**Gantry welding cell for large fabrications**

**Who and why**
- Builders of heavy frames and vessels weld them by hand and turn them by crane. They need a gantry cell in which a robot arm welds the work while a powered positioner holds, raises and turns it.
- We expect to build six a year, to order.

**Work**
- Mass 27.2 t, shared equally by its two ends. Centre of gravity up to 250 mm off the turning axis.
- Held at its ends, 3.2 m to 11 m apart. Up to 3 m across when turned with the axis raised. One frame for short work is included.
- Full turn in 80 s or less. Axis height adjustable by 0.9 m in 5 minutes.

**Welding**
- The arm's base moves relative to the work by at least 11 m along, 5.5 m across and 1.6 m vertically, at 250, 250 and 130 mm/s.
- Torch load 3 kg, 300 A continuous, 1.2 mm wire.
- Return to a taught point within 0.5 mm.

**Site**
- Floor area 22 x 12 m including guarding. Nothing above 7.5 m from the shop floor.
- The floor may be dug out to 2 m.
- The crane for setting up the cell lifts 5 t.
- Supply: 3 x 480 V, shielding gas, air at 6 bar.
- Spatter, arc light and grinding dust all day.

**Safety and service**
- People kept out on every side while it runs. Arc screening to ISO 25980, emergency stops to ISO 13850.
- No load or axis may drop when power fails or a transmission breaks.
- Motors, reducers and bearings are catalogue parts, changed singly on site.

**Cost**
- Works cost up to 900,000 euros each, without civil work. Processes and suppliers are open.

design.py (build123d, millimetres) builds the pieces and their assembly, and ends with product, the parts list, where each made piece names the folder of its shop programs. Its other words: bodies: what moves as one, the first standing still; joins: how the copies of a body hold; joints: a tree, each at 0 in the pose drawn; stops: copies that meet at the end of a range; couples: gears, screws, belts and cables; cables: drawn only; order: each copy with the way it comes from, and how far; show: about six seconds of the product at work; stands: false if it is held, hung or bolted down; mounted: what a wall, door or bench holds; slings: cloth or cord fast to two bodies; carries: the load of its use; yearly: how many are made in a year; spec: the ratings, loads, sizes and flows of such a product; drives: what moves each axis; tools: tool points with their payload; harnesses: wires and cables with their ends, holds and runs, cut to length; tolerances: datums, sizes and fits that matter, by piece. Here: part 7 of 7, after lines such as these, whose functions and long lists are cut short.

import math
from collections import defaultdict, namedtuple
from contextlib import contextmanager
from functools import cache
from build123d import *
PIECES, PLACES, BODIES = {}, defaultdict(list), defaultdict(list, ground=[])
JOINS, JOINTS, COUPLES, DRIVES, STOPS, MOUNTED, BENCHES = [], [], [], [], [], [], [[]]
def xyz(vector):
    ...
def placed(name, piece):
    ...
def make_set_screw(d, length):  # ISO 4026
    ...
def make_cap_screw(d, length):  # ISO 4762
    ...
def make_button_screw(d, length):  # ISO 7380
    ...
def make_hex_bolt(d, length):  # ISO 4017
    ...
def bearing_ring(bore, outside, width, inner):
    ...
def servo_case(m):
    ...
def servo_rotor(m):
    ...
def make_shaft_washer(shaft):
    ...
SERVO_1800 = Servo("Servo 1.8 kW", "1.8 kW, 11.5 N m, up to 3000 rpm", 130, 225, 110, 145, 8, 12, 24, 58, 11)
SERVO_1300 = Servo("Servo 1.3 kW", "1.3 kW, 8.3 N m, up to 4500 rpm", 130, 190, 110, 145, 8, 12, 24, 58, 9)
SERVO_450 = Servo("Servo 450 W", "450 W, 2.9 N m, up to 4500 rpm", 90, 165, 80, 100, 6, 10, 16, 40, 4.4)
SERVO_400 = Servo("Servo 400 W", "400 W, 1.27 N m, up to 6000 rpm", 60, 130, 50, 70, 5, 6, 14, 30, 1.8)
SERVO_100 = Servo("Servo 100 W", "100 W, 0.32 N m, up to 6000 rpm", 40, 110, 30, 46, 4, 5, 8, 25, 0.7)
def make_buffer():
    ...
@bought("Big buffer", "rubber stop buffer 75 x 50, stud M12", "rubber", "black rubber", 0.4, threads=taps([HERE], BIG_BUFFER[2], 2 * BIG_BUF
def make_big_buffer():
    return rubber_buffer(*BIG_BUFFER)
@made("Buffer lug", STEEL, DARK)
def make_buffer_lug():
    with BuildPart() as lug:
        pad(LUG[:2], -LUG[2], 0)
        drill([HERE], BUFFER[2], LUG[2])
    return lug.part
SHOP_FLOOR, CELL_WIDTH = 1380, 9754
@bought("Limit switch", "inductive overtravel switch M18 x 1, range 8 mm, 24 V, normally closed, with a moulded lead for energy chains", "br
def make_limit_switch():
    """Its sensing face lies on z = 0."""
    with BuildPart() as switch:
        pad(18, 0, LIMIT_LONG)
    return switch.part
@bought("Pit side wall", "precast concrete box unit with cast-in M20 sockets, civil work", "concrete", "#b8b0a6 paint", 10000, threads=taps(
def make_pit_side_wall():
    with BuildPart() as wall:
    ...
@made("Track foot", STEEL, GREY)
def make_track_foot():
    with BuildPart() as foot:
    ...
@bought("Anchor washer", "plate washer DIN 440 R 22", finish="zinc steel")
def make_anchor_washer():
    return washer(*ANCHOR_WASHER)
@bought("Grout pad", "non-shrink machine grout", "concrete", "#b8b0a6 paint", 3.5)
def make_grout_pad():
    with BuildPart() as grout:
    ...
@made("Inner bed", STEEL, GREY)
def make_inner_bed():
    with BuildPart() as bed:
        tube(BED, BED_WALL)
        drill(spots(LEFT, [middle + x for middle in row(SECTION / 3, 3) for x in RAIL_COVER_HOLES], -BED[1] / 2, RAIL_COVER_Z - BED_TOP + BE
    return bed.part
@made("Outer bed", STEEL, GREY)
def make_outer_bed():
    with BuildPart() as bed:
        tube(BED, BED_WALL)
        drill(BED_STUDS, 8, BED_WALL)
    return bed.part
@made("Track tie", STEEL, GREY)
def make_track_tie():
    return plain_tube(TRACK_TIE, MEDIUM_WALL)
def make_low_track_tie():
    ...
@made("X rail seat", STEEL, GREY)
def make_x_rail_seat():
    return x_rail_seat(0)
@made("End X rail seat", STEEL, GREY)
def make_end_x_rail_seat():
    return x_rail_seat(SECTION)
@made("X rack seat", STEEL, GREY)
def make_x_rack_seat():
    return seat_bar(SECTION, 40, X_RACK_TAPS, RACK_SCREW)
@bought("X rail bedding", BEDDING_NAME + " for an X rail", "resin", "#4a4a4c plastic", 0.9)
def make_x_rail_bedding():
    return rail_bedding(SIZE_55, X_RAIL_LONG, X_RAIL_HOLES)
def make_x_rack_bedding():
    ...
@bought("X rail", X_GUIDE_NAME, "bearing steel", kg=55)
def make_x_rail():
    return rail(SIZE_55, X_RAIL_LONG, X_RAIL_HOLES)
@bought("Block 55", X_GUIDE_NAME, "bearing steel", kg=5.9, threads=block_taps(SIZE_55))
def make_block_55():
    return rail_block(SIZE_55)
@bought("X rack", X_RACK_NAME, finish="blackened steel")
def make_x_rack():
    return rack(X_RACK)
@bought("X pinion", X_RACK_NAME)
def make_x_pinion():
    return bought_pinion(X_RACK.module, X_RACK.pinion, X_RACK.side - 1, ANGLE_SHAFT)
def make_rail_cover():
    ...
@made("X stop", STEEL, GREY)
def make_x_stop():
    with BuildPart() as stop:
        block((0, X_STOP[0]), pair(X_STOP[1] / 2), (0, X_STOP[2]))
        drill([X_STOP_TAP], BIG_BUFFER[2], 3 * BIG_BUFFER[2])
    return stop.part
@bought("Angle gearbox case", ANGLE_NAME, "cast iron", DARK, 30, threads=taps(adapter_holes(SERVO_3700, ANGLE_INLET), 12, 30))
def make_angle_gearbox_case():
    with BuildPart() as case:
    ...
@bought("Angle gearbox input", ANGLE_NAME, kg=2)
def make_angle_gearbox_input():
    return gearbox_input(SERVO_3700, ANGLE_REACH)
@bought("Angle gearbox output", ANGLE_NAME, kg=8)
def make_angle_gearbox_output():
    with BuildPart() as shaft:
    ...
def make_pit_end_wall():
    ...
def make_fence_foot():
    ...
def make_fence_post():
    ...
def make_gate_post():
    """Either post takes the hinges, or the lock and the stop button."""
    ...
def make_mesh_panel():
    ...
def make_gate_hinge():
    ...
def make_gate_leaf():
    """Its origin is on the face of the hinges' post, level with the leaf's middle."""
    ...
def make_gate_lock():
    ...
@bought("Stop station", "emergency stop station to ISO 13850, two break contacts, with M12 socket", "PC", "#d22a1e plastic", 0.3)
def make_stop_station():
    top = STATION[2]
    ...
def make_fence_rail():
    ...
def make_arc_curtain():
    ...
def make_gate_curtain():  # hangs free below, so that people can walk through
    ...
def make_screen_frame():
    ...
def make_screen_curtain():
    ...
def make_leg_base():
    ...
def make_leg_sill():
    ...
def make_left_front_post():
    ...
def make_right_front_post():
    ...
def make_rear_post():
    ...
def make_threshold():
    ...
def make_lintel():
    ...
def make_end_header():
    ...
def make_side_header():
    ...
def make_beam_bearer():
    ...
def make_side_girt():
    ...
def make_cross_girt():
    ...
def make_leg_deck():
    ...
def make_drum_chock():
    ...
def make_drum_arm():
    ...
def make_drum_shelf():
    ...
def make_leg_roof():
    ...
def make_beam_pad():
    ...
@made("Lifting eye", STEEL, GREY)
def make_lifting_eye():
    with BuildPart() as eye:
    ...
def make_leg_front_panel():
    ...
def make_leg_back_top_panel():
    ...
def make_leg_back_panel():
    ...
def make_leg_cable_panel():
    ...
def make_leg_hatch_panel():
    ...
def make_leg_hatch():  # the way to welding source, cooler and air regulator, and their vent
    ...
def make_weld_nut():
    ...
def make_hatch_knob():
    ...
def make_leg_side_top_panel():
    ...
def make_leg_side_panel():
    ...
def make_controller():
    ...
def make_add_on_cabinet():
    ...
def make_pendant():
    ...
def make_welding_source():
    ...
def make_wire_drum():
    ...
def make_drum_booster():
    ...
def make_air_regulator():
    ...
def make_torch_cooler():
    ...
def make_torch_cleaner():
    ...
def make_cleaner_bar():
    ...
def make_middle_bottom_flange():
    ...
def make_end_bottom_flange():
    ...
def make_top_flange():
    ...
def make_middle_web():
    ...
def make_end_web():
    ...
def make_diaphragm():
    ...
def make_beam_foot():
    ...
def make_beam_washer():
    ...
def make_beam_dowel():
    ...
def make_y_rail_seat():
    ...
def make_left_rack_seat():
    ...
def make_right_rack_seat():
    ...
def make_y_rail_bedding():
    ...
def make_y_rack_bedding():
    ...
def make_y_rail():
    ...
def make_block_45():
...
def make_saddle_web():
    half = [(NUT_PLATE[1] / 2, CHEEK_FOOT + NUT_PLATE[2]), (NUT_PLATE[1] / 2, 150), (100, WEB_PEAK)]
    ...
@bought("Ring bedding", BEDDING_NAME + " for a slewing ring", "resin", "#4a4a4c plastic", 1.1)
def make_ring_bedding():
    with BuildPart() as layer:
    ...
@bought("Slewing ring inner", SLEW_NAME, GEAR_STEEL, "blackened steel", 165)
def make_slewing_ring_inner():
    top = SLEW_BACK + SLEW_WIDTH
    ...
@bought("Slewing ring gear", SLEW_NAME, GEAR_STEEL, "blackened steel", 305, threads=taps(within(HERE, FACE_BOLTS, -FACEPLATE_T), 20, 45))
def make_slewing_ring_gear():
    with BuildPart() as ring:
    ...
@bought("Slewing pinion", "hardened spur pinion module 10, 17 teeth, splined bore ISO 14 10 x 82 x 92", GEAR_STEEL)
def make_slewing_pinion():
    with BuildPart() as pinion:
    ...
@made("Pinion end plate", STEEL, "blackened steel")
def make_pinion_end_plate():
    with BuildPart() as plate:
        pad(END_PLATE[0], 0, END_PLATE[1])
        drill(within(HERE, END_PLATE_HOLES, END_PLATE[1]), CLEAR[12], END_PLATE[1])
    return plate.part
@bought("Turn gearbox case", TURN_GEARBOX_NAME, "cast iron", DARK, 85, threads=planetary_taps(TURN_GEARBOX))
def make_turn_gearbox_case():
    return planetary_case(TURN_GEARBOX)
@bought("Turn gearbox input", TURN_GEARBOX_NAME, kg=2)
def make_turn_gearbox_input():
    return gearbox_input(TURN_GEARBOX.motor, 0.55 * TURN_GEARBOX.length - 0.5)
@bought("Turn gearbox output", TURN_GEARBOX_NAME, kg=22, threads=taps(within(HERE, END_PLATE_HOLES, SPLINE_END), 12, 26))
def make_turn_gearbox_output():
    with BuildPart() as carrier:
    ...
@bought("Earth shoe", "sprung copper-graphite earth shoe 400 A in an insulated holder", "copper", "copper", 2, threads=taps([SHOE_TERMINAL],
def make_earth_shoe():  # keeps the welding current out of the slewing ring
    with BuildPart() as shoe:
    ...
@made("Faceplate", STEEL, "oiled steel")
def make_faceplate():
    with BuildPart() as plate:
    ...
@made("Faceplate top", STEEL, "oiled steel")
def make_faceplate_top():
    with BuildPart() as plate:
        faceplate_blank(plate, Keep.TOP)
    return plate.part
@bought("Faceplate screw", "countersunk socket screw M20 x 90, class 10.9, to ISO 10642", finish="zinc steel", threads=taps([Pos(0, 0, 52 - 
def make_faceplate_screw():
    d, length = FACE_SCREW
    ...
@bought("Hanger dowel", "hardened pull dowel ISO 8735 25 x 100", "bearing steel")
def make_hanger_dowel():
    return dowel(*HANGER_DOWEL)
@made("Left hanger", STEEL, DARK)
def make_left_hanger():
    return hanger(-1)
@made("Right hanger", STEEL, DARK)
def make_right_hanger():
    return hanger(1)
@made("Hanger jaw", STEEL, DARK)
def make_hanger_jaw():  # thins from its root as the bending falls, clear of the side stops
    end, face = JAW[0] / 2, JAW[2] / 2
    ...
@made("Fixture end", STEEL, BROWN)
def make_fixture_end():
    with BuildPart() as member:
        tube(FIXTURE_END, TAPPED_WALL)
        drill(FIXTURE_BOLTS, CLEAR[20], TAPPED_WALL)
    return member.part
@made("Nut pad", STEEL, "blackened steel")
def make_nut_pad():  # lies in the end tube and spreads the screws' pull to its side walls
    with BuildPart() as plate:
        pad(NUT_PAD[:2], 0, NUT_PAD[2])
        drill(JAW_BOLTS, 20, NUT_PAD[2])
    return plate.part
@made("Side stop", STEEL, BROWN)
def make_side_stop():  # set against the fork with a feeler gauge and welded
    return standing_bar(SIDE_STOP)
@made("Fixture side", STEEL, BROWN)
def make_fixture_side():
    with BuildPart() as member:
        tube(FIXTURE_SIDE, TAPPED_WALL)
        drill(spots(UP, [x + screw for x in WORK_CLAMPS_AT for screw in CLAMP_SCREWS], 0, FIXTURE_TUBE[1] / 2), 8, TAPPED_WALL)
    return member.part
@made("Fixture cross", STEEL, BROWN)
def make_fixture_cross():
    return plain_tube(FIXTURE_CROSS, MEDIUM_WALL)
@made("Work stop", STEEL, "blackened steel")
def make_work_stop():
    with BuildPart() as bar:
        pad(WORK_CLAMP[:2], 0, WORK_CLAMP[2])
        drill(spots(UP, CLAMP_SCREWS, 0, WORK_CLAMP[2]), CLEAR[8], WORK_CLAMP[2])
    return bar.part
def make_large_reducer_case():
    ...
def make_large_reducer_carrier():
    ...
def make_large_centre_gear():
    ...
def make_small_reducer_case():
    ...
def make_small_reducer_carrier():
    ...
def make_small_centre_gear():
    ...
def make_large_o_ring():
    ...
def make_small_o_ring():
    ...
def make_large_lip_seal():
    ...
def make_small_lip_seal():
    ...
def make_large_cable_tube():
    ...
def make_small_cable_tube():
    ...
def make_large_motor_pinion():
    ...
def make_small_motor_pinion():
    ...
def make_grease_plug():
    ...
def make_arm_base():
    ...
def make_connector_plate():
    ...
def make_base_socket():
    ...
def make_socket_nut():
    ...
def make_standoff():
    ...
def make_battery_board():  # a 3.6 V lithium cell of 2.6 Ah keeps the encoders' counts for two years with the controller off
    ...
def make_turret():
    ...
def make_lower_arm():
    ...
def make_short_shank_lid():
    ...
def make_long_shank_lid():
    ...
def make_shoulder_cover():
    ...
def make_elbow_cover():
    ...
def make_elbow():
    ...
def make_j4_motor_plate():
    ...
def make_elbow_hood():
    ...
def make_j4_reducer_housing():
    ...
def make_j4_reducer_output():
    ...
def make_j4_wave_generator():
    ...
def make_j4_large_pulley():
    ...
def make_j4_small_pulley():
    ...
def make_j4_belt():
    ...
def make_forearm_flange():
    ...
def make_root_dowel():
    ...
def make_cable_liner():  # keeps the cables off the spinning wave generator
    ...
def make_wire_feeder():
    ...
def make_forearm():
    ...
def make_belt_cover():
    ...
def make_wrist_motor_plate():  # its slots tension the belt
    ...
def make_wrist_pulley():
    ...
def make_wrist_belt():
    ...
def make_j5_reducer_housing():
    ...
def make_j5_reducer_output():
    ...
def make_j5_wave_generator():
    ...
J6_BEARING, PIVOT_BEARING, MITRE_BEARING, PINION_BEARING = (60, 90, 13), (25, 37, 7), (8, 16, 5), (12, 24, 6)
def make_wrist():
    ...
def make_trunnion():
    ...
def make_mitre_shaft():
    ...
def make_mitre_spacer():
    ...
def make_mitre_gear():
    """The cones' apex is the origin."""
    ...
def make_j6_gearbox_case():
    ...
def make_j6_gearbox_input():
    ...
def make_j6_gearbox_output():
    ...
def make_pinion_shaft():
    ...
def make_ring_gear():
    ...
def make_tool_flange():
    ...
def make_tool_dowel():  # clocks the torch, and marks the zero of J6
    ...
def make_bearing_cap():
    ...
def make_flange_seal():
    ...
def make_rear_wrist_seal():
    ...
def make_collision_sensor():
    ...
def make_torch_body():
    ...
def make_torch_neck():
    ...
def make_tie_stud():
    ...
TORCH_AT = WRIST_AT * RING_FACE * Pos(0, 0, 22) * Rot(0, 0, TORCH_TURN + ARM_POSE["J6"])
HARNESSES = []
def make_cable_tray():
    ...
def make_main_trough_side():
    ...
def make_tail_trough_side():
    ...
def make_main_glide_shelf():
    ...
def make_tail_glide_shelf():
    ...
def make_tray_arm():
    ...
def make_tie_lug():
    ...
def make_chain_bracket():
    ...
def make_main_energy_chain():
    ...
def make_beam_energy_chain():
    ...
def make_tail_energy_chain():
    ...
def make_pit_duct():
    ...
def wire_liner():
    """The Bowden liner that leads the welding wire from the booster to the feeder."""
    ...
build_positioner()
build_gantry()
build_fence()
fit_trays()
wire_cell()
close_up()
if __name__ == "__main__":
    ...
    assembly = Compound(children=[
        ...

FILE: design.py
        *placed("X rack bedding", make_x_rack_bedding()),  # X rack bedding
        *placed("Hex bolt M8x12", make_hex_bolt(8, 12)),  # Hex bolt M8x12
        *placed("Leg base", make_leg_base()),  # Leg base
        *placed("Leg sill", make_leg_sill()),  # Leg sill
        *placed("Rear post", make_rear_post()),  # Rear post
        *placed("Left front post", make_left_front_post()),  # Left front post
        *placed("Right front post", make_right_front_post()),  # Right front post
        *placed("Threshold", make_threshold()),  # Threshold
        *placed("Lintel", make_lintel()),  # Lintel
        *placed("Side girt", make_side_girt()),  # Side girt
        *placed("Cross girt", make_cross_girt()),  # Cross girt
        *placed("Leg deck", make_leg_deck()),  # Leg deck
        *placed("End header", make_end_header()),  # End header
        *placed("Side header", make_side_header()),  # Side header
        *placed("Beam bearer", make_beam_bearer()),  # Beam bearer
        *placed("Leg roof", make_leg_roof()),  # Leg roof

        *placed("Beam pad", make_beam_pad()),  # Beam pad
        *placed("Low track tie", make_low_track_tie()),  # Low track tie
        *placed("Middle bottom flange", make_middle_bottom_flange()),  # Middle bottom flange
        *placed("End bottom flange", make_end_bottom_flange()),  # End bottom flange
        *placed("Diaphragm", make_diaphragm()),  # Diaphragm
        *placed("Middle web", make_middle_web()),  # Middle web
        *placed("End web", make_end_web()),  # End web
        *placed("Top flange", make_top_flange()),  # Top flange
        *placed("Beam foot", make_beam_foot()),  # Beam foot
        *placed("Y rail seat", make_y_rail_seat()),  # Y rail seat
        *placed("Left rack seat", make_left_rack_seat()),  # Left rack seat
        *placed("Right rack seat", make_right_rack_seat()),  # Right rack seat
        *placed("Y rail bedding", make_y_rail_bedding()),  # Y rail bedding
        *placed("Y rack bedding", make_y_rack_bedding()),  # Y rack bedding
        *placed("Y rail", make_y_rail()),  # Y rail
        *placed("Cap screw M12x45", make_cap_screw(12, 45)),  # Cap screw M12x45
        *placed("Y rack", make_y_rack()),  # Y rack
        *placed("Cap screw M8x35", make_cap_screw(8, 35)),  # Cap screw M8x35
        *placed("Block 45", make_block_45()),  # Block 45
        *placed("Y stop", make_y_stop()),  # Y stop
        *placed("Cap screw M12x50", make_cap_screw(12, 50)),  # Cap screw M12x50
        *placed("Beam washer", make_beam_washer()),  # Beam washer
        *placed("Hex bolt M24x70", make_hex_bolt(24, 70)),  # Hex bolt M24x70
        *placed("Beam dowel", make_beam_dowel()),  # Beam dowel
        *placed("Welding source", make_welding_source()),  # Welding source
        *placed("Cap screw M8x16", make_cap_screw(8, 16)),  # Cap screw M8x16
        *placed("Torch cooler", make_torch_cooler()),  # Torch cooler
        *placed("Controller", make_controller()),  # Controller
        *placed("Add-on cabinet", make_add_on_cabinet()),  # Add-on cabinet
        *placed("Drum arm", make_drum_arm()),  # Drum arm
        *placed("Drum shelf", make_drum_shelf()),  # Drum shelf
        *placed("Drum chock", make_drum_chock()),  # Drum chock
        *placed("Wire drum", make_wire_drum()),  # Wire drum
        *placed("Drum booster", make_drum_booster()),  # Drum booster
        *placed("Air regulator", make_air_regulator()),  # Air regulator
        *placed("Pendant", make_pendant()),  # Pendant
        *placed("Cap screw M6x12", make_cap_screw(6, 12)),  # Cap screw M6x12
        *placed("Cleaner bar", make_cleaner_bar()),  # Cleaner bar
        *placed("Torch cleaner", make_torch_cleaner()),  # Torch cleaner
        *placed("Carriage plate", make_carriage_plate()),  # Carriage plate
        *placed("Switch bracket", make_switch_bracket()),  # Switch bracket
        *placed("Nut shelf", make_nut_shelf()),  # Nut shelf
        *placed("Shelf gusset", make_shelf_gusset()),  # Shelf gusset
        *placed("Bellows collar", make_bellows_collar()),  # Bellows collar
        *placed("Buffer", make_buffer()),  # Buffer
        *placed("Cam switch", make_cam_switch()),  # Cam switch
        *placed("Y gearbox case", make_y_gearbox_case()),  # Y gearbox case
        *placed("Y gearbox output", make_y_gearbox_output()),  # Y gearbox output
        *placed("Y gearbox input", make_y_gearbox_input()),  # Y gearbox input
        *placed("Cap screw M8x55", make_cap_screw(8, 55)),  # Cap screw M8x55
        *placed("Y pinion", make_y_pinion()),  # Y pinion
        *placed("Servo 1.8 kW case", servo_case(SERVO_1800)),  # Servo 1.8 kW case
        *placed("Servo 1.8 kW rotor", servo_rotor(SERVO_1800)),  # Servo 1.8 kW rotor
        *placed("Ram foot", make_ram_foot()),  # Ram foot
        *placed("Ram column", make_ram_column()),  # Ram column
        *placed("Lower screw plate", make_lower_screw_plate()),  # Lower screw plate
        *placed("Upper screw plate", make_upper_screw_plate()),  # Upper screw plate
        *placed("Tension lug", make_tension_lug()),  # Tension lug
        *placed("Ram cap", make_ram_cap()),  # Ram cap
        *placed("Base dowel", make_base_dowel()),  # Base dowel
        *placed("Base diamond pin", make_base_diamond_pin()),  # Base diamond pin
        *placed("Z rail seat", make_z_rail_seat()),  # Z rail seat
        *placed("Z rail bedding", make_z_rail_bedding()),  # Z rail bedding
        *placed("Z rail", make_z_rail()),  # Z rail
        *placed("Cap screw M8x40", make_cap_screw(8, 40)),  # Cap screw M8x40
        *placed("Block 35", make_block_35()),  # Block 35
        *placed("Cap screw M10x55", make_cap_screw(10, 55)),  # Cap screw M10x55
        *placed("Cap screw M12x55", make_cap_screw(12, 55)),  # Cap screw M12x55
        *placed("Junction box", make_junction_box()),  # Junction box
        *placed("Standoff", make_standoff()),  # Standoff
        *placed("Switch board", make_switch_board()),  # Switch board
        *placed("Cap screw M3x6", make_cap_screw(3, 6)),  # Cap screw M3x6
        *placed("Ball screw", make_ball_screw()),  # Ball screw
        *placed("Ball nut", make_ball_nut()),  # Ball nut
        *placed("Screw bearing unit", make_screw_bearing_unit()),  # Screw bearing unit
        *placed("Screw brake", make_screw_brake()),  # Screw brake
        *placed("Screw brake hub", make_screw_brake_hub()),  # Screw brake hub
        *placed("Cap screw M6x30", make_cap_screw(6, 30)),  # Cap screw M6x30
        *placed("Z large pulley", make_z_large_pulley()),  # Z large pulley
        *placed("Pulley spacer", make_pulley_spacer()),  # Pulley spacer
        *placed("Z small pulley", make_z_small_pulley()),  # Z small pulley
        *placed("Shaft washer M8", make_shaft_washer(SERVO_1800.shaft)),  # Shaft washer M8
        *placed("Flange nut", make_flange_nut()),  # Flange nut
        *placed("Z belt", make_z_belt()),  # Z belt
        *placed("Set screw M6x25", make_set_screw(6, 25)),  # Set screw M6x25
        *placed("Screw bellows", make_screw_bellows()),  # Screw bellows
        *placed("Outrigger", make_outrigger()),  # Outrigger
        *placed("Outrigger tie", make_outrigger_tie()),  # Outrigger tie
        *placed("Cable trough", make_cable_trough()),  # Cable trough
        *placed("Duct bracket", make_duct_bracket()),  # Duct bracket
        *placed("Ram duct", make_ram_duct()),  # Ram duct
        *placed("Wire booster", make_wire_booster()),  # Wire booster
        *placed("Turret", make_turret()),  # Turret
        *placed("Grease plug", make_grease_plug()),  # Grease plug
        *placed("Tie stud", make_tie_stud()),  # Tie stud
        *placed("Large lip seal", make_large_lip_seal()),  # Large lip seal
        *placed("Large reducer case", make_large_reducer_case()),  # Large reducer case
        *placed("Large reducer carrier", make_large_reducer_carrier()),  # Large reducer carrier
        *placed("Large centre gear", make_large_centre_gear()),  # Large centre gear
        *placed("Large cable tube", make_large_cable_tube()),  # Large cable tube
        *placed("Large O-ring", make_large_o_ring()),  # Large O-ring
        *placed("Cap screw M10x40", make_cap_screw(10, 40)),  # Cap screw M10x40
        *placed("Servo 1.3 kW case", servo_case(SERVO_1300)),  # Servo 1.3 kW case
        *placed("Servo 1.3 kW rotor", servo_rotor(SERVO_1300)),  # Servo 1.3 kW rotor
        *placed("Large motor pinion", make_large_motor_pinion()),  # Large motor pinion
        *placed("Arm base", make_arm_base()),  # Arm base
        *placed("Lower arm", make_lower_arm()),  # Lower arm
        *placed("Elbow", make_elbow()),  # Elbow
        *placed("Small lip seal", make_small_lip_seal()),  # Small lip seal
        *placed("Small reducer case", make_small_reducer_case()),  # Small reducer case
        *placed("Small reducer carrier", make_small_reducer_carrier()),  # Small reducer carrier
        *placed("Small centre gear", make_small_centre_gear()),  # Small centre gear
        *placed("Small cable tube", make_small_cable_tube()),  # Small cable tube
        *placed("Small O-ring", make_small_o_ring()),  # Small O-ring
        *placed("Servo 450 W case", servo_case(SERVO_450)),  # Servo 450 W case
        *placed("Servo 450 W rotor", servo_rotor(SERVO_450)),  # Servo 450 W rotor
        *placed("Small motor pinion", make_small_motor_pinion()),  # Small motor pinion
        *placed("Shaft washer M5", make_shaft_washer(SERVO_450.shaft)),  # Shaft washer M5
        *placed("Cap screw M6x20", make_cap_screw(6, 20)),  # Cap screw M6x20
        *placed("J4 reducer housing", make_j4_reducer_housing()),  # J4 reducer housing
        *placed("J4 reducer output", make_j4_reducer_output()),  # J4 reducer output
        *placed("J4 wave generator", make_j4_wave_generator()),  # J4 wave generator
        *placed("Cap screw M5x20", make_cap_screw(5, 20)),  # Cap screw M5x20
        *placed("J4 large pulley", make_j4_large_pulley()),  # J4 large pulley
        *placed("Cap screw M4x25", make_cap_screw(4, 25)),  # Cap screw M4x25
        *placed("J4 motor plate", make_j4_motor_plate()),  # J4 motor plate
        *placed("Servo 400 W case", servo_case(SERVO_400)),  # Servo 400 W case
        *placed("Servo 400 W rotor", servo_rotor(SERVO_400)),  # Servo 400 W rotor
        *placed("Cap screw M5x14", make_cap_screw(5, 14)),  # Cap screw M5x14
        *placed("J4 small pulley", make_j4_small_pulley()),  # J4 small pulley
        *placed("J4 belt", make_j4_belt()),  # J4 belt
        *placed("Elbow hood", make_elbow_hood()),  # Elbow hood
        *placed("Forearm flange", make_forearm_flange()),  # Forearm flange
        *placed("Cable liner", make_cable_liner()),  # Cable liner
        *placed("Root dowel", make_root_dowel()),  # Root dowel
        *placed("Cap screw M10x35", make_cap_screw(10, 35)),  # Cap screw M10x35
        *placed("Forearm", make_forearm()),  # Forearm
        *placed("Wrist", make_wrist()),  # Wrist
        *placed("Pivot bearing outer", bearing_ring(*PIVOT_BEARING, inner=False)),  # Pivot bearing outer
        *placed("Pivot bearing inner", bearing_ring(*PIVOT_BEARING, inner=True)),  # Pivot bearing inner
        *placed("Rear wrist seal", make_rear_wrist_seal()),  # Rear wrist seal
        *placed("J6 gearbox case", make_j6_gearbox_case()),  # J6 gearbox case
        *placed("J6 gearbox input", make_j6_gearbox_input()),  # J6 gearbox input
        *placed("J6 gearbox output", make_j6_gearbox_output()),  # J6 gearbox output
        *placed("Mitre gear", make_mitre_gear()),  # Mitre gear
        *placed("Set screw M3x3", make_set_screw(3, 3)),  # Set screw M3x3
        *placed("Pinion shaft", make_pinion_shaft()),  # Pinion shaft
        *placed("Pinion bearing outer", bearing_ring(*PINION_BEARING, inner=False)),  # Pinion bearing outer
        *placed("Pinion bearing inner", bearing_ring(*PINION_BEARING, inner=True)),  # Pinion bearing inner
        *placed("Set screw M5x8", make_set_screw(5, 8)),  # Set screw M5x8
        *placed("Tool flange", make_tool_flange()),  # Tool flange
        *placed("Tool dowel", make_tool_dowel()),  # Tool dowel
        *placed("Bearing cap", make_bearing_cap()),  # Bearing cap
        *placed("Flange seal", make_flange_seal()),  # Flange seal
        *placed("Flange bearing outer", bearing_ring(*J6_BEARING, inner=False)),  # Flange bearing outer
        *placed("Flange bearing inner", bearing_ring(*J6_BEARING, inner=True)),  # Flange bearing inner
        *placed("Ring gear", make_ring_gear()),  # Ring gear
        *placed("Cap screw M3x30", make_cap_screw(3, 30)),  # Cap screw M3x30
        *placed("J5 reducer housing", make_j5_reducer_housing()),  # J5 reducer housing
        *placed("J5 reducer output", make_j5_reducer_output()),  # J5 reducer output
        *placed("J5 wave generator", make_j5_wave_generator()),  # J5 wave generator
        *placed("Wrist pulley", make_wrist_pulley()),  # Wrist pulley
        *placed("Set screw M3x5", make_set_screw(3, 5)),  # Set screw M3x5
        *placed("Cap screw M3x14", make_cap_screw(3, 14)),  # Cap screw M3x14
        *placed("Cap screw M4x20", make_cap_screw(4, 20)),  # Cap screw M4x20
        *placed("Trunnion", make_trunnion()),  # Trunnion
        *placed("Mitre bearing outer", bearing_ring(*MITRE_BEARING, inner=False)),  # Mitre bearing outer
        *placed("Mitre bearing inner", bearing_ring(*MITRE_BEARING, inner=True)),  # Mitre bearing inner
        *placed("Mitre shaft", make_mitre_shaft()),  # Mitre shaft
        *placed("Mitre spacer", make_mitre_spacer()),  # Mitre spacer
        *placed("Cap screw M3x10", make_cap_screw(3, 10)),  # Cap screw M3x10
        *placed("Wrist motor plate", make_wrist_motor_plate()),  # Wrist motor plate
        *placed("Servo 100 W case", servo_case(SERVO_100)),  # Servo 100 W case
        *placed("Servo 100 W rotor", servo_rotor(SERVO_100)),  # Servo 100 W rotor
        *placed("Cap screw M4x10", make_cap_screw(4, 10)),  # Cap screw M4x10
        *placed("Cap screw M4x12", make_cap_screw(4, 12)),  # Cap screw M4x12
        *placed("Wrist belt", make_wrist_belt()),  # Wrist belt
        *placed("Connector plate", make_connector_plate()),  # Connector plate
        *placed("Base socket", make_base_socket()),  # Base socket
        *placed("Socket nut", make_socket_nut()),  # Socket nut
        *placed("Battery board", make_battery_board()),  # Battery board
        *placed("Shoulder cover", make_shoulder_cover()),  # Shoulder cover
        *placed("Elbow cover", make_elbow_cover()),  # Elbow cover
        *placed("Short shank lid", make_short_shank_lid()),  # Short shank lid
        *placed("Button screw M4x8", make_button_screw(4, 8)),  # Button screw M4x8
        *placed("Long shank lid", make_long_shank_lid()),  # Long shank lid
        *placed("Belt cover", make_belt_cover()),  # Belt cover
        *placed("Wire feeder", make_wire_feeder()),  # Wire feeder
        *placed("Collision sensor", make_collision_sensor()),  # Collision sensor
        *placed("Torch body", make_torch_body()),  # Torch body
        *placed("Torch neck", make_torch_neck()),  # Torch neck
        *placed("Cap screw M16x50", make_cap_screw(16, 50)),  # Cap screw M16x50
        *placed("Pit end wall", make_pit_end_wall()),  # Pit end wall
        *placed("Fence foot", make_fence_foot()),  # Fence foot
        *placed("Fence post", make_fence_post()),  # Fence post
        *placed("Gate post", make_gate_post()),  # Gate post
        *placed("Fence rail", make_fence_rail()),  # Fence rail
        *placed("Hex bolt M12x60", make_hex_bolt(12, 60)),  # Hex bolt M12x60
        *placed("Arc curtain", make_arc_curtain()),  # Arc curtain
        *placed("Mesh panel", make_mesh_panel()),  # Mesh panel
        *placed("Gate curtain", make_gate_curtain()),  # Gate curtain
        *placed("Gate hinge", make_gate_hinge()),  # Gate hinge
        *placed("Gate lock", make_gate_lock()),  # Gate lock
        *placed("Gate leaf", make_gate_leaf()),  # Gate leaf
        *placed("Screen frame", make_screen_frame()),  # Screen frame
        *placed("Screen curtain", make_screen_curtain()),  # Screen curtain
        *placed("Cable tray", make_cable_tray()),  # Cable tray
        *placed("Main trough side", make_main_trough_side()),  # Main trough side
        *placed("Main glide shelf", make_main_glide_shelf()),  # Main glide shelf
        *placed("Tray arm", make_tray_arm()),  # Tray arm
        *placed("Tail glide shelf", make_tail_glide_shelf()),  # Tail glide shelf
        *placed("Tail trough side", make_tail_trough_side()),  # Tail trough side
        *placed("Pit duct", make_pit_duct()),  # Pit duct
        *placed("Chain bracket", make_chain_bracket()),  # Chain bracket
        *placed("Tie lug", make_tie_lug()),  # Tie lug
        *placed("Main energy chain", make_main_energy_chain()),  # Main energy chain
        *placed("Button screw M6x10", make_button_screw(6, 10)),  # Button screw M6x10
        *placed("Tail energy chain", make_tail_energy_chain()),  # Tail energy chain
        *placed("Beam energy chain", make_beam_energy_chain()),  # Beam energy chain
        *placed("Junction box lid", make_junction_box_lid()),  # Junction box lid
        *placed("Leg back top panel", make_leg_back_top_panel()),  # Leg back top panel
        *placed("Leg back panel", make_leg_back_panel()),  # Leg back panel
        *placed("Leg side top panel", make_leg_side_top_panel()),  # Leg side top panel
        *placed("Leg side panel", make_leg_side_panel()),  # Leg side panel
        *placed("Leg front panel", make_leg_front_panel()),  # Leg front panel
        *placed("Rail cover", make_rail_cover()),  # Rail cover
        *placed("Leg cable panel", make_leg_cable_panel()),  # Leg cable panel
        *placed("Tower skirt", make_tower_skirt()),  # Tower skirt
        *placed("Head side panel", make_head_side_panel()),  # Head side panel
        *placed("Head top panel", make_head_top_panel()),  # Head top panel
        *placed("Head duct panel", make_head_duct_panel()),  # Head duct panel
        *placed("Head back panel", make_head_back_panel()),  # Head back panel
        *placed("Tower back panel", make_tower_back_panel()),  # Tower back panel
        *placed("Tail side panel", make_tail_side_panel()),  # Tail side panel
        *placed("Tail top panel", make_tail_top_panel()),  # Tail top panel
        *placed("Tail cable panel", make_tail_cable_panel()),  # Tail cable panel
        *placed("Leg hatch panel", make_leg_hatch_panel()),  # Leg hatch panel
        *placed("Weld nut", make_weld_nut()),  # Weld nut
        *placed("Leg hatch", make_leg_hatch()),  # Leg hatch
        *placed("Hatch knob", make_hatch_knob()),  # Hatch knob
        *placed("Way cover bar", make_way_cover_bar()),  # Way cover bar
        *placed("Way cover case", make_way_cover_case()),  # Way cover case
        *placed("Way cover apron", make_way_cover_apron()),  # Way cover apron
    ])

product = {
    "name": "Gantry welding cell",
    "yearly": 6,
    "pieces": PIECES,
    "bodies": dict(BODIES),
    "joins": JOINS,
    "joints": JOINTS,
    "stops": STOPS,
    "couples": COUPLES,
    "drives": DRIVES,
    "slings": [["Screw bellows-1", "ram", "carriage"]],
    # Supply: 3 x 480 V from the shop, 40 A each to controller and welding source, with shielding gas and 6 bar of air, through the main chain (Floor).
    # Rails in the controller: 200 V to 15 amplifiers; 24 V 25 A to the motors' brakes (0.8 A each), the screw brake (1.7 A), two boosters, cleaner, pendant, gate lock and switches; 5 V 3 A to the encoders.
    # Amplifiers: X near, Y and Z (Bridge), X far (Far drive), lifts, turns and tail travel (Floor), each by a power and brake cable and an encoder cable;
    #   J1 to J6 by two cables to the base's sockets (Bridge) and on through the hollow joints (Arm). The battery board's 3.6 V cell gives their encoders 3.4 V.
    # Welding source: 330 A out to the feeder (Bridge) and the torch (Torch cable), back through four earth shoes (Floor); 42 V to the feeder; 230 V to the cooler.
    # Inputs: two cam switches for Y by the switch board, and overtravel switches for Z and X near (Bridge), X far (Far drive), lifts and tail travel (Floor);
    #   the collision sensor by the feeder's cable and the source's network link (Weld control); the cooler's flow switch, without which no arc is struck (Flow switch).
    # Air: from the regulator in the far leg over its roof to the torch cleaner (Bridge).
    # Earth: a core of full size to every motor and to the source, a strap from the controller to a stud in the deck (Frame earth), and straps to every track section (Track earth).
    # Stop: the pendant's button (Pendant), the buttons at the gate and on each tower, and the gate's lock (Floor) each open two channels of the safety unit,
    #   which drops the servo contactors and the brakes' supply.
    "harnesses": HARNESSES,
    "cables": [wire_liner()],
    "tools": [{"on": "Tool flange-1", "at": xyz(TORCH_AT.position), "payload_kg": 3}],
    "order": BENCHES[0],
    "show": [
        {"move": {"Z": 1400, "J2": 25, "J3": 10}, "seconds": 1},
        {"move": {"X": 500, "Y": -1100, "J1": 15, "J5": -35, "J6": 90, "Head lift": -300, "Tail lift": -300}, "seconds": 1.2},
        {"move": {"Z": 100, "J4": 20}, "seconds": 1},
        {"move": {"X": 900, "J6": -90}, "seconds": 1.3, "steady": True},
        {"move": {"Z": 1400, "Y": 0, "J1": 0, "J2": 0, "J3": 0, "J4": 0, "J5": 0, "J6": 0}, "seconds": 1},
        {"move": {"Head turn": 180, "Tail turn": -180, "Head lift": 0, "Tail lift": 0}, "seconds": 1.5},
    ],
    "tolerances": {"together": [["Faceplate", "Left hanger"], ["Faceplate", "Right hanger"]]},
    "stands": False,
    "mounted": MOUNTED,
    # The controller runs both lifts and both turns in step while a fixture joins them; each is listed as an axis of its own
    "carries": [{"on": ["Faceplate-1", "Faceplate-2"], "newtons": 267000}],
    "spec": {"volts": 480, "size": [None, CELL_WIDTH, None], "grams": 115e6},  # mass estimated: 36 t of machinery and 79 t of pit walls
}
